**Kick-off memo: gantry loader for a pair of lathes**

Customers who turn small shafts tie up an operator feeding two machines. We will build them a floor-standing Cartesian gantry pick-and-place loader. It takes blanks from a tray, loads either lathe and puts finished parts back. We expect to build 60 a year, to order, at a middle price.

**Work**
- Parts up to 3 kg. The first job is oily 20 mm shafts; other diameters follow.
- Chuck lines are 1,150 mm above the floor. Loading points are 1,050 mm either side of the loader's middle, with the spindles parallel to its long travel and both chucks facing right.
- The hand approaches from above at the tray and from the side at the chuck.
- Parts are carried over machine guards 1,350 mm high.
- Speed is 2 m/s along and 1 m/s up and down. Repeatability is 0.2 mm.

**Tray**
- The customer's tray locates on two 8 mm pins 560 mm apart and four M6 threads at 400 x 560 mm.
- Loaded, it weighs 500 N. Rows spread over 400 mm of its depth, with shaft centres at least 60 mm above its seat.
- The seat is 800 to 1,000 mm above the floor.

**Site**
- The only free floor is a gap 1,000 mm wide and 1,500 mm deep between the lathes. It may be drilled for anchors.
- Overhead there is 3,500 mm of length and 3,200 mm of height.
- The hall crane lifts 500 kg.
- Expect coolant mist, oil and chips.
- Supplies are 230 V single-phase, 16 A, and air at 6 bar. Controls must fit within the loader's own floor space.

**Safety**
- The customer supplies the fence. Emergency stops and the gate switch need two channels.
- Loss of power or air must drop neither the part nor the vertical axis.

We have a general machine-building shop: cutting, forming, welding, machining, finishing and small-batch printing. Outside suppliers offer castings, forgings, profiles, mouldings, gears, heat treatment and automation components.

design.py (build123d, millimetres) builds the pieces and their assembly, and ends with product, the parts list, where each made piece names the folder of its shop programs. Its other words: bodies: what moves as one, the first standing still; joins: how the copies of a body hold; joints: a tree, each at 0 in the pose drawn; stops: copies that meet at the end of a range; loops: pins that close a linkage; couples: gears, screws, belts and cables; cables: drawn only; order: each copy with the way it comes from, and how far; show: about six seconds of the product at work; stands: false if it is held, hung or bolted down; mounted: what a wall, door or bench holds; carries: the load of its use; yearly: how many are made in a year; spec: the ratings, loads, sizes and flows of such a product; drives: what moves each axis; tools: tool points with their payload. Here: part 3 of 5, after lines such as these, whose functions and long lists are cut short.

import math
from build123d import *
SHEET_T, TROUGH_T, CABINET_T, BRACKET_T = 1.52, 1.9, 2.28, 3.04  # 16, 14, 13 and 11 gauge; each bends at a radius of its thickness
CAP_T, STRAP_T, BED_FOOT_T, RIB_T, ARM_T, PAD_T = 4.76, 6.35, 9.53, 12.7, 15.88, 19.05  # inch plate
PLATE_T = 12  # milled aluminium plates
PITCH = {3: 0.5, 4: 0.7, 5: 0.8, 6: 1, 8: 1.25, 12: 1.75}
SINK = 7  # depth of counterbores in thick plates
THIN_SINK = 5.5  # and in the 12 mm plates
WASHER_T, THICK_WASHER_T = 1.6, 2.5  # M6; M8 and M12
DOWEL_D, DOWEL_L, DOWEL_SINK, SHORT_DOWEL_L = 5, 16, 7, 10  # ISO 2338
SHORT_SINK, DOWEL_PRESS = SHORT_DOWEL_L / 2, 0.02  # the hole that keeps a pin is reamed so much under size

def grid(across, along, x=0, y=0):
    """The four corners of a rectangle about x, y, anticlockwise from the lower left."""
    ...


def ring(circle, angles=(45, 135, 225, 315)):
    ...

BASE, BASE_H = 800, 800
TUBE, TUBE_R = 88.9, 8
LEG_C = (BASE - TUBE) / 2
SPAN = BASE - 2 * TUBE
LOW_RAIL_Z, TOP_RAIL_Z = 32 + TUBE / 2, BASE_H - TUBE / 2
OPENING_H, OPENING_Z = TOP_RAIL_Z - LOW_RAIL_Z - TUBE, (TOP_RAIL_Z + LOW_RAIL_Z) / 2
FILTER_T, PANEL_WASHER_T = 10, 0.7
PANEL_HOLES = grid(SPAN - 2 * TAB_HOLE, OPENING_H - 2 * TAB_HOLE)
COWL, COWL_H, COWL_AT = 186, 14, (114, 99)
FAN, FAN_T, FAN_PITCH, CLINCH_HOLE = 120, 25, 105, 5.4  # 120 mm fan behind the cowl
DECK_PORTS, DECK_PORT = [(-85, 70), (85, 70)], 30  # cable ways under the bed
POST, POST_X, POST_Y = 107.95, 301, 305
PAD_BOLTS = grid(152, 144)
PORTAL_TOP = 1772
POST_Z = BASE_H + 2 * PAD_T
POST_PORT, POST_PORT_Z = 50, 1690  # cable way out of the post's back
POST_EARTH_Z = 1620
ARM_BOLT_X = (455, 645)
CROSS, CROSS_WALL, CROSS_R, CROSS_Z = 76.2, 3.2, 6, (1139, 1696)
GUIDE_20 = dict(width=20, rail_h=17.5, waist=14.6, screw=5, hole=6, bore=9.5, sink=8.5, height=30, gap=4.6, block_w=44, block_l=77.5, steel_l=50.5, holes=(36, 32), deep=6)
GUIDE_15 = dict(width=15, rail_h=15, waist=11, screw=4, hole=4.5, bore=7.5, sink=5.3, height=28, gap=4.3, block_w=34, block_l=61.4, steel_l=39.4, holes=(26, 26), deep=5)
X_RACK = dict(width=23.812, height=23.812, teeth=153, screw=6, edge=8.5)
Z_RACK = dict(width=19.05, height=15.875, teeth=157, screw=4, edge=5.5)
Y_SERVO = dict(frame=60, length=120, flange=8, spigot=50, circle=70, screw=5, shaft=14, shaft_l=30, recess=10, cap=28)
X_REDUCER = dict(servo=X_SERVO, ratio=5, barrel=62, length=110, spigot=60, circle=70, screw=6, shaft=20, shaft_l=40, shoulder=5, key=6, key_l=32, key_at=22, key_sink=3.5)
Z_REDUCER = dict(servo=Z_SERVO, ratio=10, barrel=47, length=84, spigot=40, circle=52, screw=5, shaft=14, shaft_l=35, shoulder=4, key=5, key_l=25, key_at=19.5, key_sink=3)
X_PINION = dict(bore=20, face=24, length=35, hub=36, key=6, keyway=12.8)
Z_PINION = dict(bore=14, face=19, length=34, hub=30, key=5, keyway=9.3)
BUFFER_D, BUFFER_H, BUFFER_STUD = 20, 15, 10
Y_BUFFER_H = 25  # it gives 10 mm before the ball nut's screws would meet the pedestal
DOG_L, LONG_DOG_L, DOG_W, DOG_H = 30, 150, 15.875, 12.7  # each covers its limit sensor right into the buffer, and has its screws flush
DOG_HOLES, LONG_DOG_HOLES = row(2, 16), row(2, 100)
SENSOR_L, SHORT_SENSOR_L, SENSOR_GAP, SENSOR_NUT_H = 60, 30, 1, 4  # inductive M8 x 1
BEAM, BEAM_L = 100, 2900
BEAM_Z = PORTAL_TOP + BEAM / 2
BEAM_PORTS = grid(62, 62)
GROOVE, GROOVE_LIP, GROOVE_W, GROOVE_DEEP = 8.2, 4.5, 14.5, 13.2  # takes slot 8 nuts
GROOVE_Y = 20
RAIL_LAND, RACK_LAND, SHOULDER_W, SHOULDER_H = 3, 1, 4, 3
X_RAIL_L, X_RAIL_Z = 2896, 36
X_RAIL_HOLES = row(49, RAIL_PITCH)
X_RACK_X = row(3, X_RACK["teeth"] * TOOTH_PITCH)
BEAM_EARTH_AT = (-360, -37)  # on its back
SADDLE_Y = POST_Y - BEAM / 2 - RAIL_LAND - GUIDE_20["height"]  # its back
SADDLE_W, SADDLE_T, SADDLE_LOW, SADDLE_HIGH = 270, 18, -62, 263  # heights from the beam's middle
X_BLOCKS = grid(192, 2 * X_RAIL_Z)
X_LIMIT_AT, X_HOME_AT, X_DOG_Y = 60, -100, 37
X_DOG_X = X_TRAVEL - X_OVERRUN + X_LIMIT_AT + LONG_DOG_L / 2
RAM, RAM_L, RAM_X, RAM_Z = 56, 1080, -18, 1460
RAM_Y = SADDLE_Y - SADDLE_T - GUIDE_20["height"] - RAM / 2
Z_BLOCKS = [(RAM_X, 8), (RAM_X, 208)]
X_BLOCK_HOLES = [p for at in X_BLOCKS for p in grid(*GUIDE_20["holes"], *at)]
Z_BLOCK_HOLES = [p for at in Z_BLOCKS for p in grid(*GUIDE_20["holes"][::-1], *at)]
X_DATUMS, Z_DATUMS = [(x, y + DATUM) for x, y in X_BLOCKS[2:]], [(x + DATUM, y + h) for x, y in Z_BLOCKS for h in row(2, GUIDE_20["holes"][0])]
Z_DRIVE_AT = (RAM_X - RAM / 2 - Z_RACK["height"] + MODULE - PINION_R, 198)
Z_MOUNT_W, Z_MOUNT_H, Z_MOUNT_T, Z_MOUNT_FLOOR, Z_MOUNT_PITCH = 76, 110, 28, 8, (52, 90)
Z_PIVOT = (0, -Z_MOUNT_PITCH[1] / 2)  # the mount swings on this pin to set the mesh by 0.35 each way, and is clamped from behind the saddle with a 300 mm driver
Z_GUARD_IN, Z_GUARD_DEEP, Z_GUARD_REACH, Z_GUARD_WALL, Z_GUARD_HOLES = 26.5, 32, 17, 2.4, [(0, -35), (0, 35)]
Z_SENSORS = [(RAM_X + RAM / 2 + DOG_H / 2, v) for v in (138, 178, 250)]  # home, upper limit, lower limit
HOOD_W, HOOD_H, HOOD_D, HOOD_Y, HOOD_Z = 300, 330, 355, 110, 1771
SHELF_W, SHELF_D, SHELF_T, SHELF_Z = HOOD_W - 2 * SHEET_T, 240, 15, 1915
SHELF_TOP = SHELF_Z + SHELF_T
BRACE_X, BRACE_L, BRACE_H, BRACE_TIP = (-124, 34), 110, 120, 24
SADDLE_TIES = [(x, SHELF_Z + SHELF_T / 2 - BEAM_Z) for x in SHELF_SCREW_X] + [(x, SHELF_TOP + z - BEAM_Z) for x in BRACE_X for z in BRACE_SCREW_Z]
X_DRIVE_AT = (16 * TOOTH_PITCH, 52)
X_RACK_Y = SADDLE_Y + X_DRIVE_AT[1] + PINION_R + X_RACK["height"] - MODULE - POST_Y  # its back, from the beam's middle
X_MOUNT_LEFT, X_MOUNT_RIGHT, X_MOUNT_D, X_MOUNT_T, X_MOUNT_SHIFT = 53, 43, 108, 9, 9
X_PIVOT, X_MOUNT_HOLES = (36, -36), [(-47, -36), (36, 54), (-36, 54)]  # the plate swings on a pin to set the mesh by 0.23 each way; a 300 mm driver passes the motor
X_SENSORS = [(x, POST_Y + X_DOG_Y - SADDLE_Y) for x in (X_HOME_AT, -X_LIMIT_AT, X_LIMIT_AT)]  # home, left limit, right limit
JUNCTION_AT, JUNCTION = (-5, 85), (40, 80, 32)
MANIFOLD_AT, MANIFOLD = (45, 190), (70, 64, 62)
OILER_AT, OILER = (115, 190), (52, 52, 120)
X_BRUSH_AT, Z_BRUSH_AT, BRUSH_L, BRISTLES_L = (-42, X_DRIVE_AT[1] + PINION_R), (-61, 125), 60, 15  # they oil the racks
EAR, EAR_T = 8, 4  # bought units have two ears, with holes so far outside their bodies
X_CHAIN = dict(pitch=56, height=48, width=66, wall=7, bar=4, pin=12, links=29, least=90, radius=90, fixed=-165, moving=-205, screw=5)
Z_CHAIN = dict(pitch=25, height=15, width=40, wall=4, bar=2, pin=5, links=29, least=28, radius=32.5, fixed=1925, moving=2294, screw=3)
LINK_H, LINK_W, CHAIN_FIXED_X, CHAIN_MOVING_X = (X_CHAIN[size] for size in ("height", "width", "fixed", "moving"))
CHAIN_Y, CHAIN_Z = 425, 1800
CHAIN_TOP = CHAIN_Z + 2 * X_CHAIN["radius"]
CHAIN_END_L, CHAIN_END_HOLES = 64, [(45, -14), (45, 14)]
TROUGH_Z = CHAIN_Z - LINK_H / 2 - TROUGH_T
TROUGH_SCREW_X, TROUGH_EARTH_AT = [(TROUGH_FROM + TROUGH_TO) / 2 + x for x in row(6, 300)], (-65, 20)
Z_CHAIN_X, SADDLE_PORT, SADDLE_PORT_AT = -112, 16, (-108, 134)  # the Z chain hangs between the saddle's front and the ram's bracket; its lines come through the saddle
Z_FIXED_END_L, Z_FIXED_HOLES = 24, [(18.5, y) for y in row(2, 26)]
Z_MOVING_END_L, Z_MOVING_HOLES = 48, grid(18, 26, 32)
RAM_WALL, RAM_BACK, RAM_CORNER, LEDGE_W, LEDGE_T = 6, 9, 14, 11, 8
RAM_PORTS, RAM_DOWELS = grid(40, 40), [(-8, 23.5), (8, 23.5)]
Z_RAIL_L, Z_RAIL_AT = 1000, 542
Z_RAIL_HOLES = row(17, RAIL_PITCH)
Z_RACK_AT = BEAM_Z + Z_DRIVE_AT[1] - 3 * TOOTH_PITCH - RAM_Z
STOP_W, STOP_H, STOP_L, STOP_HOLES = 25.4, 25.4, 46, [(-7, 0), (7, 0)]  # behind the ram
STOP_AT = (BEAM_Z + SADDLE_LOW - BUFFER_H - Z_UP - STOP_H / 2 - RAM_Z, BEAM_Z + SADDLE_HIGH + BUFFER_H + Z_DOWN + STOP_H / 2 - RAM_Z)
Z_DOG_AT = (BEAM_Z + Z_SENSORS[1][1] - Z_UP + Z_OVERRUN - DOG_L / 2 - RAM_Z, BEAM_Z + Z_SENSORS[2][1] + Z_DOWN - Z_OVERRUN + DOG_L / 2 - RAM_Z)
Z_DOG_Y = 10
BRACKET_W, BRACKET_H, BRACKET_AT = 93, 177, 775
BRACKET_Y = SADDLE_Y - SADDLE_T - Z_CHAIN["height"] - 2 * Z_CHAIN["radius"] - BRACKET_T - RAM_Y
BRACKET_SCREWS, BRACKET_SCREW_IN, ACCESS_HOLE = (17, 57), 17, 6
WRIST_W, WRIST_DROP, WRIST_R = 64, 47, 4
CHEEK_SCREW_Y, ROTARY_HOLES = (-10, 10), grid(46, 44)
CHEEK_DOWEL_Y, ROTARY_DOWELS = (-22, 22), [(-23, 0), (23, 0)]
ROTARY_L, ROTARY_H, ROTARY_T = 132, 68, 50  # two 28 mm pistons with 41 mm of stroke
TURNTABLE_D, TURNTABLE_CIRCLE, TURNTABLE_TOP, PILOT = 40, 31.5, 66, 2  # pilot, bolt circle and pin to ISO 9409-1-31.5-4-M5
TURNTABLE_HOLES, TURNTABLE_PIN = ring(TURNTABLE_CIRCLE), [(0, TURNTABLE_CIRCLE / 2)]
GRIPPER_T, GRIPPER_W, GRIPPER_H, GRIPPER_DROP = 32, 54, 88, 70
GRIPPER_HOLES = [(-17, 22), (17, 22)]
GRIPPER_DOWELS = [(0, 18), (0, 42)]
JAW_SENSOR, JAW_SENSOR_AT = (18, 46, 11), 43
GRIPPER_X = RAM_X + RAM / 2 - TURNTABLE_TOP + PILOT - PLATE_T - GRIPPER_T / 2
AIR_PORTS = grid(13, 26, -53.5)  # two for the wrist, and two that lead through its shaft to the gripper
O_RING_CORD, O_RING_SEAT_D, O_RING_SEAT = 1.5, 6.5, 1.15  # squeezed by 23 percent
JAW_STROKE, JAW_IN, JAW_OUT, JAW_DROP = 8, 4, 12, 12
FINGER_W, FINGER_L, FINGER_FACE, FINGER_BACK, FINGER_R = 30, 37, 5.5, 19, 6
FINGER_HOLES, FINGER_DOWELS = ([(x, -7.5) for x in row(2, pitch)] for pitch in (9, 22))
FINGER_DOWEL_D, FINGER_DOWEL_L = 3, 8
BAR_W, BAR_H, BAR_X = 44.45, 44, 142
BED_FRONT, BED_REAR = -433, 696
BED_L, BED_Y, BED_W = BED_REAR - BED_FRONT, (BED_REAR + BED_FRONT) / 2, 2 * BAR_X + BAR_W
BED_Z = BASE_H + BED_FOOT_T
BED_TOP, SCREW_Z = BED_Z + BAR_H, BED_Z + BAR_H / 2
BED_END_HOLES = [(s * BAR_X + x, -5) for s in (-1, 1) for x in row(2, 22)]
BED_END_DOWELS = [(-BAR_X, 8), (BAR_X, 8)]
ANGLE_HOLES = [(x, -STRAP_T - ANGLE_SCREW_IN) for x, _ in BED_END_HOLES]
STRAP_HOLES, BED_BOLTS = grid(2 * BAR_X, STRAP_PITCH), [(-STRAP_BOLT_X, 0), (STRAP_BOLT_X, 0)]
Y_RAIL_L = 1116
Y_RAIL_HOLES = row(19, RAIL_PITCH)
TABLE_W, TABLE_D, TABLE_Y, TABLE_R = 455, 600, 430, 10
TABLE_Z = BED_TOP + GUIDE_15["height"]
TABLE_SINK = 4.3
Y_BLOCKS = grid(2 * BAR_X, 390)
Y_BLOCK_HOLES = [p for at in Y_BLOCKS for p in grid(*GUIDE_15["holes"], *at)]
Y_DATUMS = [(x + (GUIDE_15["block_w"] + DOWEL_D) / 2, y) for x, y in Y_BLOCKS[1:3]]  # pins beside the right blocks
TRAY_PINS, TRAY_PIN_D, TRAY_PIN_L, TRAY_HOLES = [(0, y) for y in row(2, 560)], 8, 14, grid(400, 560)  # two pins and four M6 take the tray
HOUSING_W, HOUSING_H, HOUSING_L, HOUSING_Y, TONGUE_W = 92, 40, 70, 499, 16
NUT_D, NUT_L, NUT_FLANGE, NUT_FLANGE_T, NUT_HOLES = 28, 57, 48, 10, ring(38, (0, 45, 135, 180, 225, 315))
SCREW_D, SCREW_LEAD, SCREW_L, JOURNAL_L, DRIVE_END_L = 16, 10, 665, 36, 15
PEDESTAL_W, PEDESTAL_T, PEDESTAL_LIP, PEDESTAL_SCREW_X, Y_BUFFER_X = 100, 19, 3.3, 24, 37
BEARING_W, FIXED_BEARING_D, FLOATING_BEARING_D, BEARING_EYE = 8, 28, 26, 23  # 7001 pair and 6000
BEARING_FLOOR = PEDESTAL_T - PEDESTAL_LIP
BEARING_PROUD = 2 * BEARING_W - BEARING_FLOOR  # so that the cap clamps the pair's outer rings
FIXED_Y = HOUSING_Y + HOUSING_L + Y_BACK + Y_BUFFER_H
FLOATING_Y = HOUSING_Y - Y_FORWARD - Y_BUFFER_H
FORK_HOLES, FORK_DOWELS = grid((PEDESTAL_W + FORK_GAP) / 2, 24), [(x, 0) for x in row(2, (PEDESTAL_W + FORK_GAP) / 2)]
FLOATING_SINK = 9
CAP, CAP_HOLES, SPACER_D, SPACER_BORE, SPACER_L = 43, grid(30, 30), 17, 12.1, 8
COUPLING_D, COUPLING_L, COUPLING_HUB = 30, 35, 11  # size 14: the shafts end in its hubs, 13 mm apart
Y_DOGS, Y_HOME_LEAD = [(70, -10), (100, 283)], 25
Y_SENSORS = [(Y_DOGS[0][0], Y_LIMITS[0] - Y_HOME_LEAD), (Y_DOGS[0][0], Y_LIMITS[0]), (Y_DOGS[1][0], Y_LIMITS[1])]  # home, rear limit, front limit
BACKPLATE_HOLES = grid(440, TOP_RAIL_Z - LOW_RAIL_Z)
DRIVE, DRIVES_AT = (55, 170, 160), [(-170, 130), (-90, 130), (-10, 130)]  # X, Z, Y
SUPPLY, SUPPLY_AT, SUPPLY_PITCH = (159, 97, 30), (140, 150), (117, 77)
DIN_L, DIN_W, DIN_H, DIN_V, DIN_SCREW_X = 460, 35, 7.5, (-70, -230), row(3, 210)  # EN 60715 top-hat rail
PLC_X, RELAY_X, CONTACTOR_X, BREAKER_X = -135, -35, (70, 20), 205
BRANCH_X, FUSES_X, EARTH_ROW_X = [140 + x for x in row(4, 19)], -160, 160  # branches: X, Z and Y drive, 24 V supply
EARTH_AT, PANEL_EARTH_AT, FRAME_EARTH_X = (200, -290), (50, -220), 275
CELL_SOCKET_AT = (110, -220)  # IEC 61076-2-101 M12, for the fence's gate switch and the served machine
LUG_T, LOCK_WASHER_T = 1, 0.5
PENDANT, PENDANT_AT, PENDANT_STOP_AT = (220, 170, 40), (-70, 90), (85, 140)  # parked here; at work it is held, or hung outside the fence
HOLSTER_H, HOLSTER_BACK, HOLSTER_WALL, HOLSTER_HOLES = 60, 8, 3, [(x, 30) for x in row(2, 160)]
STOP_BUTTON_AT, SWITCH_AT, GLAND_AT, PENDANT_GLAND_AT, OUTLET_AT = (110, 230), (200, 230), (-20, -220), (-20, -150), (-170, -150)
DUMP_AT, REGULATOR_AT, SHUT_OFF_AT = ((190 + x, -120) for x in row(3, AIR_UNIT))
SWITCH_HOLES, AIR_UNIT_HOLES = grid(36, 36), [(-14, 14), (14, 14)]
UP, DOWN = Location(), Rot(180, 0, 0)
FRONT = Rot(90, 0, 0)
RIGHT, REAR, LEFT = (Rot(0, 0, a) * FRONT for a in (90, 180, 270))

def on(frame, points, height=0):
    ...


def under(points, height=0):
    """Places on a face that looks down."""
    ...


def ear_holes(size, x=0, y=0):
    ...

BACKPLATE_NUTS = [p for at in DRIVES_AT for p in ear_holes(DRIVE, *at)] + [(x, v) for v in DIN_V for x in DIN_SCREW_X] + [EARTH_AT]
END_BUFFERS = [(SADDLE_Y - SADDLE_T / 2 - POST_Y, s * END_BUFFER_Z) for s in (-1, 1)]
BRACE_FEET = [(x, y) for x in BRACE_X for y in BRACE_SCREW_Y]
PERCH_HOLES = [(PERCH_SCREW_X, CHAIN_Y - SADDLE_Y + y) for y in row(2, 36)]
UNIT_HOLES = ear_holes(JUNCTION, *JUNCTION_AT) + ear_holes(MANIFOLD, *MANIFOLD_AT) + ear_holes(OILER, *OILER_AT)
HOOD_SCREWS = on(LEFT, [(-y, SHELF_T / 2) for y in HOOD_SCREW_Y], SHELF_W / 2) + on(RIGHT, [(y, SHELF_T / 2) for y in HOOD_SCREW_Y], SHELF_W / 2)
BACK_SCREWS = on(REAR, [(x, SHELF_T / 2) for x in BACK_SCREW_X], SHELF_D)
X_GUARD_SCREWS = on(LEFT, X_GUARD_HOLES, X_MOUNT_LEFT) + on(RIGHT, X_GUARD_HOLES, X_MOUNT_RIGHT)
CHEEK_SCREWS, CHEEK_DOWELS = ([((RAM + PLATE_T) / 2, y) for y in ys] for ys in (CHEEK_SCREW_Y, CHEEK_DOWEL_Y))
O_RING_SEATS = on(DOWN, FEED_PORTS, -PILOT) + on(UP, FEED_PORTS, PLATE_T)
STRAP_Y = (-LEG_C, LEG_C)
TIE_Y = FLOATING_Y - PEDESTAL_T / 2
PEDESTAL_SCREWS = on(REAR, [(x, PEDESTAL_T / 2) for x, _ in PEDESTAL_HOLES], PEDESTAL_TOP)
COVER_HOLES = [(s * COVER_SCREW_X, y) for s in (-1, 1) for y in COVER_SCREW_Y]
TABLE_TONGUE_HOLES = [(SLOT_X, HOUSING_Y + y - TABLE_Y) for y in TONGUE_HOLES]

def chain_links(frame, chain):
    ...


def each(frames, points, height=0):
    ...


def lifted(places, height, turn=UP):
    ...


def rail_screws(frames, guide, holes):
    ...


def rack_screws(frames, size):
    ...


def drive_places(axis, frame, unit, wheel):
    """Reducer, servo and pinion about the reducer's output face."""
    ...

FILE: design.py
QUARTER, HALF_TURN = Rot(0, 0, 90), Rot(0, 0, 180)
TURNS = [Rot(0, 0, a) for a in (0, 90, 180, 270)]
SIDES = [turn * Pos(0, TUBE_R - BASE / 2, OPENING_Z) * FRONT for turn in TURNS]  # front, right, rear, left
CONTROLS, FAN_SIDE, OUTLET = SIDES[0], SIDES[1] * Pos(*COWL_AT), SIDES[0] * Pos(*OUTLET_AT)
HOLSTER = CONTROLS * Pos(*PENDANT_AT, CABINET_T)
BOARD = Pos(0, SPAN / 2 - CABINET_T, OPENING_Z) * FRONT  # the backplate's face
POSTS = [Pos(-POST_X, POST_Y) * HALF_TURN, Pos(POST_X, POST_Y)]  # x points outward
BEAM_AT = Pos(0, POST_Y, BEAM_Z)
BEAM_ENDS = [BEAM_AT * Pos(-BEAM_L / 2, 0) * RIGHT * DOWN, BEAM_AT * Pos(BEAM_L / 2, 0) * RIGHT]
BEAM_BOLTS = on(Pos(0, POST_Y, PORTAL_TOP) * DOWN, [(s * x, y) for s in (-1, 1) for x in ARM_BOLT_X for y in (-GROOVE_Y, GROOVE_Y)])
TROUGH_BOLTS = on(BEAM_AT * REAR, [(-x, 0) for x in TROUGH_SCREW_X], BEAM / 2)
TROUGH = Pos(CHAIN_FIXED_X, POST_Y + BEAM / 2, TROUGH_Z)
EARTHS = [BOARD * Pos(*EARTH_AT), Pos(FRAME_EARTH_X, SPAN / 2, LOW_RAIL_Z) * FRONT * TURNS[3],
          *[Pos(x, POST_Y + POST / 2, POST_EARTH_Z) * REAR * TURNS[3] for x in (-POST_X, POST_X)], BEAM_AT * REAR * Pos(*BEAM_EARTH_AT, BEAM / 2) * HALF_TURN,
          CONTROLS * Pos(*PANEL_EARTH_AT) * DOWN, TROUGH * Pos(*TROUGH_EARTH_AT) * DOWN]  # screws in backplate, base, both posts and beam; studs in panel and trough
X_RAILS = on(BEAM_AT * FRONT, [(0, -X_RAIL_Z), (0, X_RAIL_Z)], BEAM / 2 + RAIL_LAND)
X_RACKS = [BEAM_AT * Pos(x, X_RACK_Y, BEAM / 2 + RACK_LAND) * FRONT for x in X_RACK_X]
SADDLE = Pos(0, SADDLE_Y, BEAM_Z) * FRONT
SHELF = Pos(0, SADDLE_Y, SHELF_Z)
X_PLATE = SHELF * Pos(*X_DRIVE_AT, -X_MOUNT_T)
X_DRIVE = SHELF * Pos(*X_DRIVE_AT) * DOWN * HALF_TURN
Z_MOUNT = SADDLE * Pos(*Z_DRIVE_AT, SADDLE_T + Z_MOUNT_T)
Z_DRIVE = Z_MOUNT * Pos(0, 0, -Z_MOUNT_FLOOR) * TURNS[3]
RAM_AT = Pos(RAM_X, RAM_Y, RAM_Z)
Z_RAIL = RAM_AT * Pos(0, RAM / 2, Z_RAIL_AT) * REAR * QUARTER
Z_RACK_PLACE = RAM_AT * Pos(-RAM / 2, RAM / 2 - LEDGE_T, Z_RACK_AT) * LEFT * TURNS[3]
STOPS = on(RAM_AT * REAR, [(0, z) for z in STOP_AT], RAM / 2)
BRACKET = RAM_AT * Pos(-RAM / 2, BRACKET_Y, BRACKET_AT) * REAR
WRIST = RAM_AT * Pos(RAM / 2, 0, -WRIST_DROP)
ROTARY = WRIST * LEFT
GRIPPER = Pos(GRIPPER_X, RAM_Y, RAM_Z - WRIST_DROP - GRIPPER_DROP)
JAWS = [GRIPPER, GRIPPER * HALF_TURN]
FITTINGS = on(ROTARY, AIR_PORTS, ROTARY_T)
ADAPTER = ROTARY * Pos(0, 0, TURNTABLE_TOP - PILOT)
BED_FEET, BED_TIE = [Pos(0, y, BASE_H) for y in STRAP_Y], Pos(0, TIE_Y, BED_Z - STRAP_T)
BED_END, MOTOR_PLATE = Pos(0, BED_FRONT - STRAP_T, BED_Z - STRAP_T), Pos(0, BED_REAR, SCREW_Z) * REAR
# Each is the second pin of a pair, and points into ram, cheek, rotary actuator, gripper and fixed pedestal
DIAMOND_PINS = [RAM_AT * Pos(*RAM_DOWELS[1]), RAM_AT * Pos(*CHEEK_DOWELS[1], -PLATE_T) * DOWN * QUARTER, ROTARY * Pos(*ROTARY_DOWELS[1]),
                ADAPTER * Pos(0, -GRIPPER_DROP) * Pos(*GRIPPER_DOWELS[1], PLATE_T) * QUARTER, MOTOR_PLATE * Pos(*FORK_DOWELS[1]) * DOWN]
Y_RAILS = [Pos(s * BAR_X, BED_Y, BED_TOP) * QUARTER for s in (-1, 1)]
FIXED, FLOATING = Pos(0, FIXED_Y, SCREW_Z) * REAR, Pos(0, FLOATING_Y, SCREW_Z) * FRONT
SCREW = Pos(0, FIXED_Y - BEARING_PROUD, SCREW_Z) * FRONT
NUT = Pos(0, HOUSING_Y, SCREW_Z) * FRONT
Y_MOTOR = Pos(0, BED_REAR + PLATE_T, SCREW_Z) * FRONT * QUARTER
TABLE = Pos(0, TABLE_Y, TABLE_Z)
LONG_DOGS = on(BEAM_AT, [(-X_DOG_X, X_DOG_Y), (X_DOG_X, X_DOG_Y)], BEAM / 2)
DOGS = lifted(on(RAM_AT * RIGHT, [(Z_DOG_Y, z) for z in Z_DOG_AT]), RAM / 2, QUARTER) + lifted(on(TABLE, Y_DOGS), 0, DOWN * QUARTER)  # ram, table
BUFFERS = (lifted(each(BEAM_ENDS, END_BUFFERS), 0, DOWN)
           + [Pos(RAM_X, SADDLE_Y - SADDLE_T / 2, BEAM_Z + v) * way for v, way in ((SADDLE_LOW, DOWN), (SADDLE_HIGH, UP))])  # four for X, two for Z
Y_BUFFERS = lifted(each([FLOATING, FIXED], [(Y_BUFFER_X, 0)]), 0, DOWN)
X_CHAIN_AT, Z_CHAIN_AT = Pos(0, CHAIN_Y, CHAIN_Z), Pos(Z_CHAIN_X, SADDLE_Y - SADDLE_T - Z_CHAIN["height"] / 2) * FRONT * QUARTER
CHAIN_START, CHAIN_FINISH = Pos(CHAIN_FIXED_X, CHAIN_Y, CHAIN_Z), Pos(CHAIN_MOVING_X, CHAIN_Y, CHAIN_TOP)
Z_CHAIN_START, Z_CHAIN_FINISH = Z_CHAIN_AT * Pos(Z_CHAIN["fixed"], 0), Z_CHAIN_AT * Pos(Z_CHAIN["moving"], 0, 2 * Z_CHAIN["radius"]) * DOWN

AT = {
    # base
    "Foot": [Pos(x, y) * (HALF_TURN if y > 0 else UP) for x, y in grid(2 * LEG_C, 2 * LEG_C)],
    "Leg": [turn * Pos(-LEG_C, -LEG_C, PAD_T) for turn in TURNS],
    "Leg cap": on(UP, grid(2 * LEG_C, 2 * LEG_C), BASE_H - SHEET_T),
    "Cross rail": [turn * Pos(0, -LEG_C, z) for turn in TURNS[0::2] for z in (LOW_RAIL_Z, TOP_RAIL_Z)],
    "Side rail": [turn * Pos(0, -LEG_C, z) for turn in TURNS[1::2] for z in (LOW_RAIL_Z, TOP_RAIL_Z)],
    "Tab": [side * Pos(x, y, -STRAP_T) * turn for side in SIDES for (x, y), turn in zip(grid(SPAN, OPENING_H), TURNS)],
    "Cabinet floor": [Pos(0, 0, LOW_RAIL_Z - TUBE / 2 - SHEET_T)],
    "Post pad": lifted(POSTS, BASE_H),
    "Panel": SIDES[2:],
    "Control panel": [CONTROLS],
    "Fan panel": [SIDES[1]],
    "Cowl": lifted([FAN_SIDE, OUTLET], CABINET_T + COWL_H, Rot(0, 180, 0)),
    "Deck": [Pos(0, 0, BASE_H)],
    "Panel seal": SIDES,
    "Panel lock washer": each(SIDES, PANEL_HOLES, CABINET_T),
    "Panel screw": each(SIDES, PANEL_HOLES, CABINET_T + PANEL_WASHER_T),
    "Deck grommet": on(UP, DECK_PORTS[:1], BASE_H + CABINET_T),
    "Sensor grommet": on(UP, DECK_PORTS[1:], BASE_H + CABINET_T),
    # cabinet
    "Backplate": lifted([BOARD], -CABINET_T),
    "Backplate nut": lifted(on(BOARD, BACKPLATE_NUTS), -CABINET_T, DOWN),
    "Backplate screw": on(BOARD, BACKPLATE_HOLES),
    "Servo drive 750 W": on(BOARD, DRIVES_AT[:1]),
    "Servo drive 400 W": on(BOARD, DRIVES_AT[1:]),
    "Drive screw": each(on(BOARD, DRIVES_AT), ear_holes(DRIVE), EAR_T),
    "Power supply": on(BOARD, [SUPPLY_AT]),
    "Supply screw": lifted(on(BOARD, grid(*SUPPLY_PITCH, *SUPPLY_AT)), -CABINET_T, DOWN),
    "DIN rail": on(BOARD, [(0, v) for v in DIN_V]),
    "DIN rail screw": on(BOARD, [(x, v) for v in DIN_V for x in DIN_SCREW_X], 1),
    "PLC": on(BOARD, [(PLC_X, DIN_V[0])], DIN_H),
    "Safety relay": on(BOARD, [(RELAY_X, DIN_V[0])], DIN_H),
    "Contactor": on(BOARD, [(x, DIN_V[0]) for x in CONTACTOR_X], DIN_H),
    "Circuit breaker": on(BOARD, [(BREAKER_X, DIN_V[0])], DIN_H),
    "X drive breaker": on(BOARD, [(BRANCH_X[0], DIN_V[0])], DIN_H),
    "Branch breaker": on(BOARD, [(x, DIN_V[0]) for x in BRANCH_X[1:]], DIN_H),
    "Terminal row": on(BOARD, [(0, DIN_V[1])], DIN_H),
    "Fuse row": on(BOARD, [(FUSES_X, DIN_V[1])], DIN_H),
    "Earth terminal row": on(BOARD, [(EARTH_ROW_X, DIN_V[1])], DIN_H),
    "Earth lug": EARTHS,
    "Toothed lock washer": lifted(EARTHS, LUG_T),
    "Earth screw": lifted(EARTHS[:5], LUG_T + LOCK_WASHER_T),
    "Earth stud": on(CONTROLS, [PANEL_EARTH_AT], CABINET_T) + on(TROUGH, [TROUGH_EARTH_AT], TROUGH_T),
    "Earth nut": lifted(EARTHS[5:], LUG_T + LOCK_WASHER_T),
    "Fan": lifted([FAN_SIDE], -FILTER_T - FAN_T),
    "Clinch nut": each([FAN_SIDE, OUTLET], grid(FAN_PITCH, FAN_PITCH), CABINET_T),
    "Fan screw": on(FAN_SIDE * DOWN, grid(FAN_PITCH, FAN_PITCH), FILTER_T + FAN_T),
    "Air filter": lifted([FAN_SIDE, OUTLET], -FILTER_T),
    "Filter screw": on(OUTLET * DOWN, grid(FAN_PITCH, FAN_PITCH), FILTER_T),
    "Pendant holster": [HOLSTER],
    "Pendant": lifted([HOLSTER], HOLSTER_BACK),
    "Pendant stop": on(HOLSTER, [PENDANT_STOP_AT], HOLSTER_BACK + PENDANT[2]),
    "Stop button": on(CONTROLS, [STOP_BUTTON_AT], CABINET_T),
    "Stop contacts": [CONTROLS * Pos(*STOP_BUTTON_AT) * DOWN],
    "Main switch": [CONTROLS * Pos(*SWITCH_AT) * DOWN],
    "Main switch knob": on(CONTROLS, [SWITCH_AT], CABINET_T),
    "Switch screw": on(CONTROLS * Pos(*SWITCH_AT), SWITCH_HOLES, CABINET_T + 5),
    "Mains gland": on(CONTROLS, [GLAND_AT], CABINET_T),
    "Pendant gland": on(CONTROLS, [PENDANT_GLAND_AT], CABINET_T),
    "Gland nut": lifted(on(CONTROLS, [GLAND_AT, PENDANT_GLAND_AT]), 0, DOWN),
    "Cell socket": on(CONTROLS, [CELL_SOCKET_AT], CABINET_T),
    "Socket nut": [CONTROLS * Pos(*CELL_SOCKET_AT) * DOWN],
    "Filter regulator": on(CONTROLS, [REGULATOR_AT], CABINET_T),
    "Shut-off valve": on(CONTROLS, [SHUT_OFF_AT], CABINET_T),
    "Dump valve": on(CONTROLS, [DUMP_AT], CABINET_T),
    "Control screw": lifted(on(CONTROLS * Pos(*PENDANT_AT), HOLSTER_HOLES) + each(on(CONTROLS, [DUMP_AT, REGULATOR_AT, SHUT_OFF_AT]), AIR_UNIT_HOLES), 0, DOWN),
    # portal
    "Post flange": lifted(POSTS, BASE_H + PAD_T),
    "Post": on(UP, [(-POST_X, POST_Y), (POST_X, POST_Y)], POST_Z),

    "Post rib": [post * Rot(0, 0, a) * Pos(POST / 2, RIB_T / 2, POST_Z) * FRONT for post in POSTS for a in (-90, 0, 90)],
    "Cross member": [Pos(0, POST_Y, z) for z in CROSS_Z],
    "Infill": [Pos(0, POST_Y - CROSS / 2, sum(CROSS_Z) / 2) * FRONT],
    "Arm": lifted(POSTS, PORTAL_TOP - ARM_T),
    "Gusset": [post * Pos(POST / 2, RIB_T / 2, PORTAL_TOP - ARM_T) * FRONT for post in POSTS],
    "Post washer": each(POSTS, PAD_BOLTS, POST_Z),
    "Post bolt": each(POSTS, PAD_BOLTS, POST_Z + THICK_WASHER_T),
    "Post grommet": [Pos(POST_X, POST_Y + POST / 2, POST_PORT_Z) * REAR],
    "Post plug": [Pos(-POST_X, POST_Y + POST / 2, POST_PORT_Z) * REAR],
    # beam
    "Beam": [BEAM_AT],
    "Slot nut": lifted(BEAM_BOLTS + TROUGH_BOLTS, -GROOVE_LIP),
    "Beam lock washer": lifted(BEAM_BOLTS, ARM_T),
    "Beam bolt": lifted(BEAM_BOLTS, ARM_T + THICK_WASHER_T),
    "X rail": X_RAILS,
    "X rail screw": rail_screws(X_RAILS, GUIDE_20, X_RAIL_HOLES),
    "X rack": X_RACKS,
    "X rack screw": rack_screws(X_RACKS, X_RACK),
    "Beam end plate": BEAM_ENDS,
    "End plate screw": each(BEAM_ENDS, BEAM_PORTS, RIB_T),
    "Buffer": BUFFERS,
    "Buffer stud": BUFFERS,
    "Y buffer": Y_BUFFERS,
    "Y buffer stud": Y_BUFFERS,
    "Dog": DOGS,
    "Long dog": LONG_DOGS,
    "Dog screw": each(LONG_DOGS, [(x, 0) for x in LONG_DOG_HOLES], DOG_H) + each(DOGS, [(x, 0) for x in DOG_HOLES], DOG_H),
    # energy chain
    "Trough": [TROUGH],
    "Trough screw": lifted(TROUGH_BOLTS, TROUGH_T),
    "Chain fixed end": [CHAIN_START],
    "Chain link": chain_links(X_CHAIN_AT, X_CHAIN),
    "Chain moving end": [CHAIN_FINISH],
    "Cable clamp": [CHAIN_START, CHAIN_FINISH],
    "Chain bracket": [Pos(CHAIN_MOVING_X, CHAIN_Y, SHELF_TOP)],
    "Chain screw": each([CHAIN_START, CHAIN_FINISH], CHAIN_END_HOLES, X_CHAIN["bar"] - LINK_H / 2) + on(SHELF, PERCH_HOLES, SHELF_T + BRACKET_T),
    "Chain nut": on(CHAIN_START * DOWN, CHAIN_END_HOLES, LINK_H / 2 + TROUGH_T) + on(CHAIN_FINISH * DOWN, CHAIN_END_HOLES, LINK_H / 2 + BRACKET_T),
    "Z chain fixed end": [Z_CHAIN_START],
    "Z chain link": chain_links(Z_CHAIN_AT, Z_CHAIN),
    "Z chain moving end": [Z_CHAIN_FINISH],
    "Z fixed end screw": on(Z_CHAIN_START, Z_FIXED_HOLES, Z_CHAIN["bar"] - Z_CHAIN["height"] / 2),
    "Z moving end screw": on(Z_CHAIN_FINISH, Z_MOVING_HOLES, Z_CHAIN["bar"] - Z_CHAIN["height"] / 2),
    # carriage
    "X block": on(SADDLE, X_BLOCKS, -GUIDE_20["height"]),
    "X block screw": on(SADDLE, X_BLOCK_HOLES, SADDLE_T - SINK),
    "Saddle": [SADDLE],
    "Datum pin": lifted([SADDLE * p for p in under(X_DATUMS) + on(UP, Z_DATUMS, SADDLE_T)] + [TABLE * p for p in under(Y_DATUMS)], -DOWEL_SINK),
    "Pivot dowel": on(X_PLATE, [X_PIVOT], X_MOUNT_T - SHORT_SINK) + on(Z_MOUNT, [Z_PIVOT], -Z_MOUNT_T - SHORT_SINK),
    "Shelf": [SHELF],
    "Brace": [Pos(x - RIB_T / 2, SADDLE_Y, SHELF_TOP) * RIGHT for x in BRACE_X],
    "Saddle screw": on(SADDLE, SADDLE_TIES, SADDLE_T - SINK),
    "Brace screw": lifted(on(SHELF, BRACE_FEET), SINK, DOWN),
    "Z block": lifted(on(SADDLE, Z_BLOCKS), SADDLE_T + GUIDE_20["height"], DOWN * QUARTER),
    "Z block screw": lifted(on(SADDLE, Z_BLOCK_HOLES), SINK, DOWN),
    "X drive plate": [X_PLATE],
    "X plate washer": on(X_PLATE, X_MOUNT_HOLES, X_MOUNT_T + SHELF_T),
    "X plate screw": on(X_PLATE, X_MOUNT_HOLES, X_MOUNT_T + SHELF_T + WASHER_T),
    "X pinion guard": [X_PLATE * Pos(x, 0) * RIGHT for x in (-X_MOUNT_LEFT - SHEET_T, X_MOUNT_RIGHT)],
    "X guard screw": [X_PLATE * p for p in lifted(X_GUARD_SCREWS, SHEET_T)],
    "X reducer screw": on(X_PLATE * DOWN, ring(X_REDUCER["circle"])),
    **drive_places("X", X_DRIVE, X_REDUCER, X_PINION),
    "Z drive mount": [Z_MOUNT * DOWN],
    "Z mount washer": lifted(on(SADDLE, grid(*Z_MOUNT_PITCH, *Z_DRIVE_AT)), 0, DOWN),
    "Z mount screw": lifted(on(SADDLE, grid(*Z_MOUNT_PITCH, *Z_DRIVE_AT)), -WASHER_T, DOWN),
    "Z pinion guard": [Z_MOUNT],
    "Z guard screw": on(Z_MOUNT, Z_GUARD_HOLES, EAR_T),
    "Z reducer screw": on(Z_MOUNT, ring(Z_REDUCER["circle"])),
    **drive_places("Z", Z_DRIVE, Z_REDUCER, Z_PINION),
    "Sensor": on(Pos(0, SADDLE_Y), X_SENSORS, BEAM_Z + BEAM / 2 + DOG_H + SENSOR_GAP)
              + lifted(on(SADDLE, Z_SENSORS), SADDLE_Y - RAM_Y - Z_DOG_Y - DOG_W / 2 - SENSOR_GAP, DOWN),
    "Sensor nut": on(SHELF, X_SENSORS, SHELF_T) + on(SADDLE, Z_SENSORS, SADDLE_T) + on(UP, Y_SENSORS, BED_TOP + BRACKET_T) + on(UP, Y_SENSORS, BED_TOP - SENSOR_NUT_H),
    "Junction box": on(SHELF, [JUNCTION_AT], SHELF_T),
    "Valve manifold": on(SHELF, [MANIFOLD_AT], SHELF_T),
    "Oiler": on(SHELF, [OILER_AT], SHELF_T),
    "Oil brush": on(Pos(0, SADDLE_Y), [X_BRUSH_AT], BEAM_Z + BEAM / 2 + RACK_LAND + X_RACK["width"] + 0.1)
                 + lifted(on(SADDLE, [Z_BRUSH_AT]), SADDLE_T + GUIDE_20["height"] + LEDGE_T - 0.1, DOWN),
    "Brush nut": on(SHELF, [X_BRUSH_AT], SHELF_T) + on(SADDLE, [Z_BRUSH_AT], SADDLE_T),
    "Unit screw": on(SHELF, UNIT_HOLES, SHELF_T + EAR_T),
    "Hood": [Pos(0, HOOD_Y, HOOD_Z) * REAR],
    "Hood side": [Pos(0, HOOD_Y, HOOD_Z) * REAR * Pos(-HOOD_W / 2, 0) * RIGHT],
    "Hood back": [SHELF * Pos(0, SHELF_D) * REAR],
    "Hood screw": [SHELF * p for p in lifted(HOOD_SCREWS, SHEET_T) + lifted(BACK_SCREWS, BRACKET_T)],
    # ram
    "Ram": [RAM_AT],
    "Z rail": [Z_RAIL],
    "Z rail screw": rail_screws([Z_RAIL], GUIDE_20, Z_RAIL_HOLES),
    "Z rack": [Z_RACK_PLACE],
    "Z rack screw": rack_screws([Z_RACK_PLACE], Z_RACK),
    "Ram stop": STOPS,
    "Stop screw": each(STOPS, STOP_HOLES, STOP_L),
    "Ram bracket": [BRACKET],
    "Bracket screw": on(BRACKET * RIGHT, [(y, BRACKET_SCREW_IN) for y in BRACKET_SCREWS], BRACKET_T),
    # wrist and gripper
    "Wrist flange": lifted([RAM_AT], -PLATE_T),
    "Dowel": on(RAM_AT, RAM_DOWELS[:1], -DOWEL_SINK),
    "Flange screw": on(RAM_AT * DOWN, RAM_PORTS, PLATE_T - SINK),
    "Wrist cheek": [WRIST * RIGHT],
    "Cheek screw": on(RAM_AT, CHEEK_SCREWS),
    "Wrist dowel": on(RAM_AT, CHEEK_DOWELS[:1], -PLATE_T - SHORT_SINK) + on(ROTARY, ROTARY_DOWELS[:1], -SHORT_SINK),
    "Diamond pin": DIAMOND_PINS,
    "Rotary actuator": [ROTARY],
    "Rotary table": [ROTARY],
    "Rotary screw": on(WRIST * RIGHT, ROTARY_HOLES, PLATE_T - THIN_SINK),
    "Gripper adapter": [ADAPTER],
    "Adapter dowel": on(ADAPTER, TURNTABLE_PIN, PILOT - SHORT_SINK) + on(ADAPTER * Pos(0, -GRIPPER_DROP), GRIPPER_DOWELS[:1], PLATE_T - SHORT_SINK),
    "O-ring": [ADAPTER * p for p in lifted(O_RING_SEATS, -O_RING_SEAT / 2)],
    "Adapter screw": on(ADAPTER, TURNTABLE_HOLES, PLATE_T - THIN_SINK),
    "Gripper": [GRIPPER],
    "Gripper screw": on(GRIPPER * LEFT, GRIPPER_HOLES, GRIPPER_T / 2),
    "Gripper jaw": JAWS,
    "Jaw sensor": on(GRIPPER * LEFT, [(0, JAW_SENSOR_AT)], GRIPPER_T / 2),
    "Finger": [jaw * Pos(-FINGER_W / 2, 0) * RIGHT for jaw in JAWS],
    "Finger dowel": each([jaw * REAR for jaw in JAWS], FINGER_DOWELS, JAW_OUT - FINGER_DOWEL_L / 2),
    "Finger screw": each([jaw * REAR for jaw in JAWS], FINGER_HOLES, FINGER_BACK),
    "Air fitting": FITTINGS,
    # bed and table
    "Bed bar": on(UP, [(-BAR_X, BED_Y), (BAR_X, BED_Y)], BED_Z),
    "Bed foot": BED_FEET,
    "Bed tie": [BED_TIE],
    "Bed screw": lifted(each(BED_FEET + [BED_TIE], STRAP_HOLES), 0, DOWN),
    "Bed washer": each(BED_FEET, BED_BOLTS, BED_FOOT_T),
    "Bed bolt": each(BED_FEET, BED_BOLTS, BED_FOOT_T + WASHER_T),
    "Bed end": [BED_END],
    "Motor plate": [MOTOR_PLATE],
    "Bed end screw": on(BED_END * DOWN, ANGLE_HOLES),
    "Motor plate screw": on(MOTOR_PLATE, BED_END_HOLES + FORK_HOLES, PLATE_T - SINK),
    "Motor plate dowel": on(MOTOR_PLATE, BED_END_DOWELS + FORK_DOWELS[:1], -SHORT_SINK),
    "Y rail": Y_RAILS,
    "Y rail screw": rail_screws(Y_RAILS, GUIDE_15, Y_RAIL_HOLES),
    "Fixed pedestal": [FIXED],
    "Floating pedestal": [FLOATING],
    "Pedestal screw": [FLOATING * p for p in lifted(PEDESTAL_SCREWS, -FLOATING_SINK)],
    "Fixed bearing outer": [SCREW * Pos(0, 0, -k * BEARING_W) for k in (1, 2)],
    "Fixed bearing inner": [SCREW * Pos(0, 0, -k * BEARING_W) for k in (1, 2)],
    "Floating bearing outer": lifted([SCREW], SCREW_L),
    "Floating bearing inner": lifted([SCREW], SCREW_L),
    "Circlip": lifted([SCREW], SCREW_L + BEARING_W),
    "Bearing cap": [SCREW],
    "Bearing cap screw": on(SCREW, CAP_HOLES, CAP_T),
    "Bearing spacer": lifted([FIXED], BEARING_FLOOR),
    "Lock nut": lifted([FIXED], BEARING_FLOOR + SPACER_L),
    "Ball screw": [SCREW],
    "Coupling": lifted([FIXED], JOURNAL_L + DRIVE_END_L - COUPLING_HUB - BEARING_PROUD),
    "Y servo": [Y_MOTOR],
    "Y servo rotor": [Y_MOTOR],
    "Y servo screw": on(Y_MOTOR * DOWN, ring(Y_SERVO["circle"]), Y_SERVO["flange"]),
    "Ball nut": [NUT],
    "Ball nut screw": on(NUT, NUT_HOLES, NUT_FLANGE_T),
    "Nut housing": lifted([NUT], -HOUSING_L),
    "Bed cover": [Pos(0, BED_Y, BED_TOP)],
    "Cover screw": on(Pos(0, BED_Y), COVER_HOLES, BED_TOP + BRACKET_T),
    "Short sensor": lifted(on(UP, Y_SENSORS), TABLE_Z - DOG_H - SENSOR_GAP, DOWN),
    "Y block": lifted(on(TABLE, Y_BLOCKS), -GUIDE_15["height"], QUARTER),
    "Y block screw": on(TABLE, Y_BLOCK_HOLES, PLATE_T - TABLE_SINK),
    "Table": [TABLE],
    "Tray pin": on(TABLE, TRAY_PINS, PLATE_T - DOWEL_SINK),
    "Tongue screw": on(TABLE, TABLE_TONGUE_HOLES, PLATE_T - THIN_SINK),
}


def placed(name, piece):
    return [place * piece for place in AT[name]]


# ================================================================ pieces
STEEL, SHEET, ALUMINIUM, EXTRUDED = "mild steel S235", "steel DC01", "aluminium 6061-T6", "aluminium 6063-T6"
FRAME_PAINT, PANEL_PAINT, GREEN_PAINT = "#dedeee paint", "#a4a4b4 paint", "#74ee80 paint"
NATURAL, ANODISED, TABLE_BLUE = "#dedee8 anodised", "#d2defa anodised", "#b4bedc anodised"
BLACK, DARK, GREY = "blackened steel", "black plastic", "grey plastic"
RAIL_RED, SERVO_YELLOW, CHAIN_GREEN = "#b81616 paint", "#f0e474 paint", "#74ee80 plastic"
X_GUIDE, Z_GUIDE = (f"profile rail and carriage 20, standard, {length} long, 17.8 kN" for length in (X_RAIL_L, Z_RAIL_L))
Y_GUIDE = f"profile rail and carriage 15, standard, {Y_RAIL_L} long, 11.4 kN"
X_MOTOR_UNIT = "AC servo motor 80 mm, 230 V 750 W, 2.4 N m, 3000 rpm (5000 at most), 17-bit absolute encoder"
Y_MOTOR_UNIT = "AC servo motor 60 mm, 230 V 400 W, 1.27 N m, 3000 rpm (5000 at most), 17-bit absolute encoder"
Z_MOTOR_UNIT = Y_MOTOR_UNIT + ", with 1.3 N m holding brake"
X_GEAR_UNIT = "planetary reducer 80 mm, 5:1, 5 arcmin, 50 N m, with clamp hub"
Z_GEAR_UNIT = "planetary reducer 60 mm, 10:1, 5 arcmin, 40 N m, with clamp hub"
SCREW_UNIT = f"ball screw and nut 16 x 10, thread {SCREW_L} long, 10.8 kN"
THRUST_UNIT = "angular contact ball bearing 7001, 12 x 28 x 8, sealed, matched pair"
ROTARY_UNIT = "pneumatic rotary table actuator, two 28 mm pistons, 180 degrees with adjustable stops, 7.5 N m at 6 bar, with 1.1 J hydraulic shock absorbers, air and signal feed-through and two position sensors"
GRIPPER_UNIT = "pneumatic gripper cylinder, tandem 25 mm pistons and wedge, parallel jaws linked by rack and pinion, stroke 16, 800 N at 6 bar, with a two-point position sensor"
CHAIN_UNIT = "energy chain 66 x 48, pitch 56, radius 90, with end brackets and strain relief clamps"
Z_CHAIN_UNIT = "energy chain 40 x 15, pitch 25, radius 28, with strain relief in its end brackets"
BUFFER_UNIT, Y_BUFFER_UNIT = (f"polyurethane buffer {BUFFER_D} x {height} on an M6 stud" for height in (BUFFER_H, Y_BUFFER_H))
PENDANT_UNIT = "hand-held teach pendant, 7 inch touch screen display, emergency stop, three-position enabling switch, mode key and reset, 10 m lead, 24 V 8 W"
STOP_UNIT = "emergency stop button 22 mm, twist release, 2 NC"
SWITCH_UNIT = "main switch 230 V 16 A, two poles, lockable"
SOCKET_UNIT = "M12 panel socket, 12 pins, M16 thread with nut, 30 V 1.5 A"
GLAND_UNIT = "cable gland M20 x 1.5 with locknut"


def made(folder, material, finish, **more):
    return {"folder": folder, "material": material, "finish": finish, **more}


def standard(name, finish=BLACK):
    return {"bought": name, "finish": finish}


def bought(name, material, finish, grams, tapped=()):
    return {"bought": name, "material": material, "finish": finish, "grams": grams, **({"threads": tapped} if tapped else {})}


def spot(frame, x=0, y=0, z=0):
    return [round(v, 4) for v in (frame * Pos(x, y, z)).position]


def threads(places, d, length, pitch=None, male=False):
    return [{"male": male, "d": d, "pitch": pitch or PITCH[d], "from": spot(p), "to": spot(p, z=-length)} for p in places]


def block_threads(guide):
    return threads(on(UP, grid(*guide["holes"]), guide["height"]), guide["screw"], guide["deep"])


def reducer_threads(unit):
    return threads(on(UP, ring(unit["circle"])), unit["screw"], 14) + threads(on(DOWN, ring(unit["servo"]["circle"]), unit["length"]), unit["servo"]["screw"], 14)


AIR_UNIT_THREADS = threads(under(AIR_UNIT_HOLES), 4, 10)
PIECES = {
    "Foot": made("foot", STEEL, FRAME_PAINT),
    "Leg": made("leg", STEEL, FRAME_PAINT),
    "Leg cap": made("leg_cap", SHEET, PANEL_PAINT),
    "Cross rail": made("cross_rail", STEEL, FRAME_PAINT),
    "Side rail": made("side_rail", STEEL, FRAME_PAINT),
    "Tab": made("tab", STEEL, FRAME_PAINT),
    "Cabinet floor": made("cabinet_floor", SHEET, FRAME_PAINT),
    "Post pad": made("post_pad", STEEL, FRAME_PAINT),
    "Panel": made("panel", SHEET, PANEL_PAINT),
    "Control panel": made("control_panel", SHEET, PANEL_PAINT),
    "Fan panel": made("fan_panel", SHEET, PANEL_PAINT),
    "Cowl": made("cowl", SHEET, FRAME_PAINT),
    "Deck": made("deck", SHEET, PANEL_PAINT),
    "Panel seal": bought("self-adhesive hollow edge seal, NBR, joined to a frame", "rubber NBR", "black rubber", 35),
    "Panel lock washer": bought("toothed lock washer DIN 6797 A 6.4", "spring steel", BLACK, 0.3),
    "Panel screw": standard("ISO7380 M6x10"),
    "Deck grommet": bought("sealing grommet IP65 for a 30 mm hole, two cables", "rubber NBR", "black rubber", 6),
    "Sensor grommet": bought("sealing grommet IP65 for a 30 mm hole, three leads", "rubber NBR", "black rubber", 6),
    "Backplate": made("backplate", "galvanised steel DX51D", "zinc steel"),
    "Backplate nut": standard("CLINCH M4"),
    "Backplate screw": standard("ISO7380 M6x10"),
    "Servo drive 750 W": bought("servo driver module 230 V 750 W, 5.5 A, 17 A peak, with braking resistor, dynamic brake and limit inputs", "aluminium", DARK, 1300),
    "Servo drive 400 W": bought("servo driver module 230 V 400 W, 2.8 A, 10 A peak, with braking resistor, dynamic brake, limit inputs and brake output", "aluminium", DARK, 1100),
    "Drive screw": standard("ISO4762 M4x10"),
    "Power supply": bought("enclosed power supply 24 V 150 W, 6.5 A, 159 x 97 x 30", "aluminium", "aluminium", 480, threads(on(DOWN, grid(*SUPPLY_PITCH)), 3, 3.5)),
    "Supply screw": standard("ISO4762 M3x5"),
    "DIN rail": bought("top-hat rail EN 60715 35 x 7.5, 460 long", "mild steel", "zinc steel", 160),
    "DIN rail screw": standard("ISO7380 M4x6"),
    "PLC": bought("PLC controller module 24 V 10 W, 24 inputs, 16 outputs, three pulse axes, with rail clip", "PC", GREY, 450),
    "Safety relay": bought("safety relay 24 V 4 W, four two-channel inputs, monitored reset, instant and delayed contacts, with rail clip", "PA6", "yellow plastic", 320),
    "Contactor": bought("contactor 230 V 18 A, coil 24 V 5 W, with rail clip", "PA6", GREY, 480),
    "Circuit breaker": bought("circuit breaker 230 V C16, two poles, with rail clip", "PA6", "white plastic", 220),
    "X drive breaker": bought("circuit breaker 230 V C10, pole and neutral, with rail clip", "PA6", "white plastic", 115),
    "Branch breaker": bought("circuit breaker 230 V C6, pole and neutral, with rail clip", "PA6", "white plastic", 115),
    "Terminal row": bought("terminal block row, 30 ways, 4 mm2, 32 A, with rail clip", "PA6", GREY, 330),
    "Fuse row": bought("fuse terminal row 24 V, eight 5 x 20 fuses of 1 A, with rail clip", "PA6", DARK, 130),
    "Earth terminal row": bought("earth terminal block row, 16 clamps, 6 mm2, with rail clip", "PA6", "green-yellow plastic", 170),
    "Earth lug": bought("earth ring terminal M4, 2.5 to 4 mm2", "copper", "tin", 1.5),
    "Toothed lock washer": bought("toothed lock washer DIN 6797 A 4.3", "spring steel", "zinc steel", 0.1),
    "Earth screw": standard("ISO4762 M4x8"),
    "Earth stud": standard("ISO7380 M4x8"),
    "Earth nut": standard("ISO4032 M4", "zinc steel"),
    "Fan": bought("axial fan 120 mm, 24 V 4 W, 135 m3/h", "PBT-GF30", DARK, 160),
    "Clinch nut": standard("CLINCH M4"),
    "Fan screw": standard("ISO4762 M4x40"),
    "Air filter": bought("fan filter cassette 120 mm with G3 mat", "PP", DARK, 50),
    "Filter screw": standard("ISO4762 M4x16"),
    "Pendant holster": bought("wall holster for the pendant, with two M4 inserts", "PA6", GREY, 200, threads(under(HOLSTER_HOLES), 4, HOLSTER_BACK)),
    "Pendant": bought(PENDANT_UNIT, "PC-ABS", DARK, 1000),
    "Pendant stop": bought(PENDANT_UNIT, "PA6", "red plastic", 10),
    "Stop button": bought(STOP_UNIT, "PA6", "red plastic", 28, threads([UP], 22, 13, 1.5, male=True)),
    "Stop contacts": bought(STOP_UNIT, "PA6", GREY, 32, threads([DOWN], 22, 13, 1.5)),
    "Main switch": bought(SWITCH_UNIT, "PA6", DARK, 60, threads(on(DOWN, SWITCH_HOLES), 4, 12)),
    "Main switch knob": bought(SWITCH_UNIT, "PA6", "red plastic", 17),
    "Switch screw": standard("ISO7380 M4x12"),
    "Mains gland": bought(GLAND_UNIT, "PA6", GREY, 10, threads([UP], 20, 9, 1.5, male=True)),
    "Pendant gland": bought(GLAND_UNIT, "PA6", GREY, 10, threads([UP], 20, 9, 1.5, male=True)),
    "Gland nut": bought(GLAND_UNIT, "PA6", GREY, 2, threads([DOWN], 20, 6, 1.5)),
    "Cell socket": bought(SOCKET_UNIT, "brass", "nickel", 21.6, threads([UP], 16, 15, 1.5, male=True)),
    "Socket nut": bought(SOCKET_UNIT, "brass", "nickel", 2.8, threads([DOWN], 16, 3, 1.5)),
    "Filter regulator": bought("air filter regulator module G1/4 with gauge, 10 bar", "aluminium", GREY, 260, AIR_UNIT_THREADS),
    "Shut-off valve": bought("3/2 hand valve module G1/4, venting, lockable, 10 bar", "aluminium", "red plastic", 170, AIR_UNIT_THREADS),
    "Dump valve": bought("safety exhaust and soft-start solenoid valve module G1/4, two channels, with pressure switch and panel seals, 24 V 3 W", "aluminium", GREY, 340, AIR_UNIT_THREADS),
    "Control screw": standard("ISO7380 M4x8"),
    "Post flange": made("post_flange", STEEL, FRAME_PAINT),
    "Post": made("post", STEEL, FRAME_PAINT),
    "Post rib": made("post_rib", STEEL, FRAME_PAINT),
    "Cross member": made("cross_member", STEEL, FRAME_PAINT),
    "Infill": made("infill", SHEET, PANEL_PAINT),
    "Arm": made("arm", STEEL, FRAME_PAINT),
    "Gusset": made("gusset", STEEL, FRAME_PAINT),
    "Post washer": standard("ISO7089 M12", "zinc steel"),
    "Post bolt": standard("ISO4017 M12x35"),
    "Post grommet": bought("sealing grommet IP65 for a 50 mm hole, eight cables", "rubber NBR", "black rubber", 20),
    "Post plug": bought("blind grommet IP65 for a 50 mm hole", "rubber NBR", "black rubber", 22),
    "Beam": made("beam", EXTRUDED, ANODISED),
    "Slot nut": bought("T-slot nut, slot 8, M8, slide-in, steel", "mild steel", "zinc steel", 12.6, threads([Pos(0, 0, 1.2)], 8, 7.6)),
    "Beam lock washer": bought("wedge lock washer pair M8, 8.7 x 13.5 x 2.5", "hardened steel", "zinc steel", 1.5),
    "Beam bolt": standard("ISO4762 M8x30"),
    "X rail": bought(X_GUIDE, "bearing steel", RAIL_RED, 6400),
    "X rail screw": standard("ISO4762 M5x20"),
    "X rack": made("x_rack", "steel C45", BLACK),
    "X rack screw": standard("ISO4762 M6x30"),
    "Beam end plate": made("beam_end_plate", ALUMINIUM, NATURAL),
    "End plate screw": standard("ISO4762 M8x30"),
    "Buffer": bought(BUFFER_UNIT, "TPU", "#e8e4d8 plastic", 5),
    "Buffer stud": bought(BUFFER_UNIT, "mild steel", "zinc steel", 7, threads([UP], 6, BUFFER_STUD, male=True)),
    "Y buffer": bought(Y_BUFFER_UNIT, "TPU", "#e8e4d8 plastic", 9),
    "Y buffer stud": bought(Y_BUFFER_UNIT, "mild steel", "zinc steel", 7, threads([UP], 6, BUFFER_STUD, male=True)),
    "Dog": made("dog", STEEL, BLACK),
    "Long dog": made("long_dog", STEEL, BLACK),
    "Dog screw": standard("ISO10642 M4x20"),
    "Trough": made("trough", SHEET, PANEL_PAINT),
    "Trough screw": standard("ISO7380 M8x12"),
    "Chain fixed end": bought(CHAIN_UNIT, "PA6-GF30", CHAIN_GREEN, 60),
    "Chain link": bought(CHAIN_UNIT, "PA6-GF30", CHAIN_GREEN, 65),
    "Chain moving end": bought(CHAIN_UNIT, "PA6-GF30", CHAIN_GREEN, 60),
    "Cable clamp": bought(CHAIN_UNIT, "PA6-GF30", DARK, 20),
    "Chain bracket": made("chain_bracket", SHEET, GREEN_PAINT),
    "Chain screw": standard("ISO7380 M5x16"),
    "Chain nut": standard("ISO7040 M5"),
    "Z chain fixed end": bought(Z_CHAIN_UNIT, "PA6-GF30", DARK, 5),
    "Z chain link": bought(Z_CHAIN_UNIT, "PA6-GF30", DARK, 6),
    "Z chain moving end": bought(Z_CHAIN_UNIT, "PA6-GF30", DARK, 10),
    "Z fixed end screw": standard("ISO4762 M3x8"),
    "Z moving end screw": standard("ISO4762 M3x5"),
    "X block": bought(X_GUIDE, "bearing steel", "ground steel", 300, block_threads(GUIDE_20)),
    "X block screw": standard("ISO4762 M5x16"),
    "Saddle": made("saddle", ALUMINIUM, NATURAL, threads=threads(on(UP, Z_SENSORS + [Z_BRUSH_AT], SADDLE_T), 8, SADDLE_T, 1)),
    "Datum pin": standard("ISO2338 5x16", "ground steel"),
    "Pivot dowel": standard("ISO2338 5x10", "ground steel"),
    "Shelf": made("shelf", ALUMINIUM, NATURAL, threads=threads(on(UP, X_SENSORS + [X_BRUSH_AT], SHELF_T), 8, SHELF_T, 1)),
    "Brace": made("brace", ALUMINIUM, NATURAL),
    "Saddle screw": standard("ISO4762 M6x25"),
    "Brace screw": standard("ISO4762 M6x20"),
    "Z block": bought(Z_GUIDE, "bearing steel", "ground steel", 300, block_threads(GUIDE_20)),
    "Z block screw": standard("ISO4762 M5x16"),
    "X drive plate": made("x_drive_plate", STEEL, BLACK),
    "X plate washer": standard("ISO7089 M6", "zinc steel"),
    "X plate screw": standard("ISO4762 M6x25"),
    "X pinion guard": made("x_pinion_guard", SHEET, "black paint"),
    "X guard screw": standard("ISO4762 M3x6"),
    "X reducer screw": standard("ISO4762 M6x20"),
    "X reducer": bought(X_GEAR_UNIT, "steel", "grey steel", 1450, reducer_threads(X_REDUCER)),
    "X reducer output": bought(X_GEAR_UNIT, "steel", "bright steel", 600),
    "X reducer input": bought(X_GEAR_UNIT, "steel", "bright steel", 200),
    "X key": bought("shaft key 6 x 6 x 32 with round ends, supplied with the gear", "steel C45", "bright steel", 8.7),
    "X servo": bought(X_MOTOR_UNIT, "aluminium", SERVO_YELLOW, 2000),
    "X servo rotor": bought(X_MOTOR_UNIT, "steel", "bright steel", 700),
    "X servo screw": standard("ISO4762 M6x20"),
    "X pinion": made("x_pinion", "steel C45", BLACK),
    "X set screw": standard("ISO4026 M5x6"),
    "Z drive mount": made("z_drive_mount", ALUMINIUM, NATURAL),
    "Z mount washer": standard("ISO7089 M6", "zinc steel"),
    "Z mount screw": standard("ISO4762 M6x35"),
    "Z pinion guard": made("z_pinion_guard", "PETG", DARK),
    "Z guard screw": standard("ISO4762 M4x12"),
    "Z reducer screw": standard("ISO4762 M5x16"),
    "Z reducer": bought(Z_GEAR_UNIT, "steel", "grey steel", 700, reducer_threads(Z_REDUCER)),
    "Z reducer output": bought(Z_GEAR_UNIT, "steel", "bright steel", 250),
    "Z reducer input": bought(Z_GEAR_UNIT, "steel", "bright steel", 100),
    "Z key": bought("shaft key 5 x 5 x 25 with round ends, supplied with the gear", "steel C45", "bright steel", 4.7),
    "Z servo": bought(Z_MOTOR_UNIT, "aluminium", SERVO_YELLOW, 1400),
    "Z servo rotor": bought(Z_MOTOR_UNIT, "steel", "bright steel", 400),
    "Z servo screw": standard("ISO4762 M5x16"),
    "Z pinion": made("z_pinion", "steel C45", BLACK),
    "Z set screw": standard("ISO4026 M5x6"),
    "Sensor": bought("inductive sensor M8 x 1, 60 long, 24 V, 2 mm", "brass", "nickel", 20, threads([DOWN], 8, SENSOR_L, 1, male=True)),
    "Sensor nut": standard("ISO4035 M8x1", "zinc steel"),
    "Junction box": bought("junction box with eight M8 sockets and two 8-pin M12 sockets, 19-core trunk, 24 V 4 A", "PA6", DARK, 160),
    "Valve manifold": bought("manifold with two 5/3 solenoid valves, exhaust centre, pilot check valves with bleed buttons, flow controls, silencers and an 8-pin plug, 24 V 3 W", "aluminium", "aluminium", 480),
    "Oiler": bought("automatic oiler 125 ml, two outlets, 24 V 3 W", "PA6", GREY, 350),
    "Oil brush": bought("oiling brush on an M8 x 1 stem, for 4 mm tube", "brass", "brass", 14, threads([Pos(0, 0, BRUSH_L)], 8, BRUSH_L - BRISTLES_L, 1, male=True)),
    "Brush nut": standard("ISO4035 M8x1", "zinc steel"),
    "Unit screw": standard("ISO4762 M4x12"),
    "Hood": made("hood", SHEET, GREEN_PAINT),
    "Hood side": made("hood_side", SHEET, GREEN_PAINT),
    "Hood back": made("hood_back", SHEET, PANEL_PAINT),
    "Hood screw": standard("ISO7380 M4x10"),

    "Ram": made("ram", EXTRUDED, ANODISED),
    "Z rail": bought(Z_GUIDE, "bearing steel", RAIL_RED, 2210),
    "Z rail screw": standard("ISO4762 M5x20"),
    "Z rack": made("z_rack", "steel C45", BLACK),
    "Z rack screw": standard("ISO4762 M4x20"),
    "Ram stop": made("ram_stop", STEEL, BLACK),
    "Stop screw": standard("ISO4762 M5x55"),
    "Ram bracket": made("ram_bracket", SHEET, PANEL_PAINT),
    "Bracket screw": standard("ISO4762 M5x10"),
    "Wrist flange": made("wrist_flange", ALUMINIUM, NATURAL),
    "Dowel": standard("ISO2338 5x16", "ground steel"),
    "Flange screw": standard("ISO4762 M6x20"),
    "Wrist cheek": made("wrist_cheek", ALUMINIUM, NATURAL),
    "Cheek screw": standard("ISO4762 M5x25"),
    "Wrist dowel": standard("ISO2338 5x10", "ground steel"),
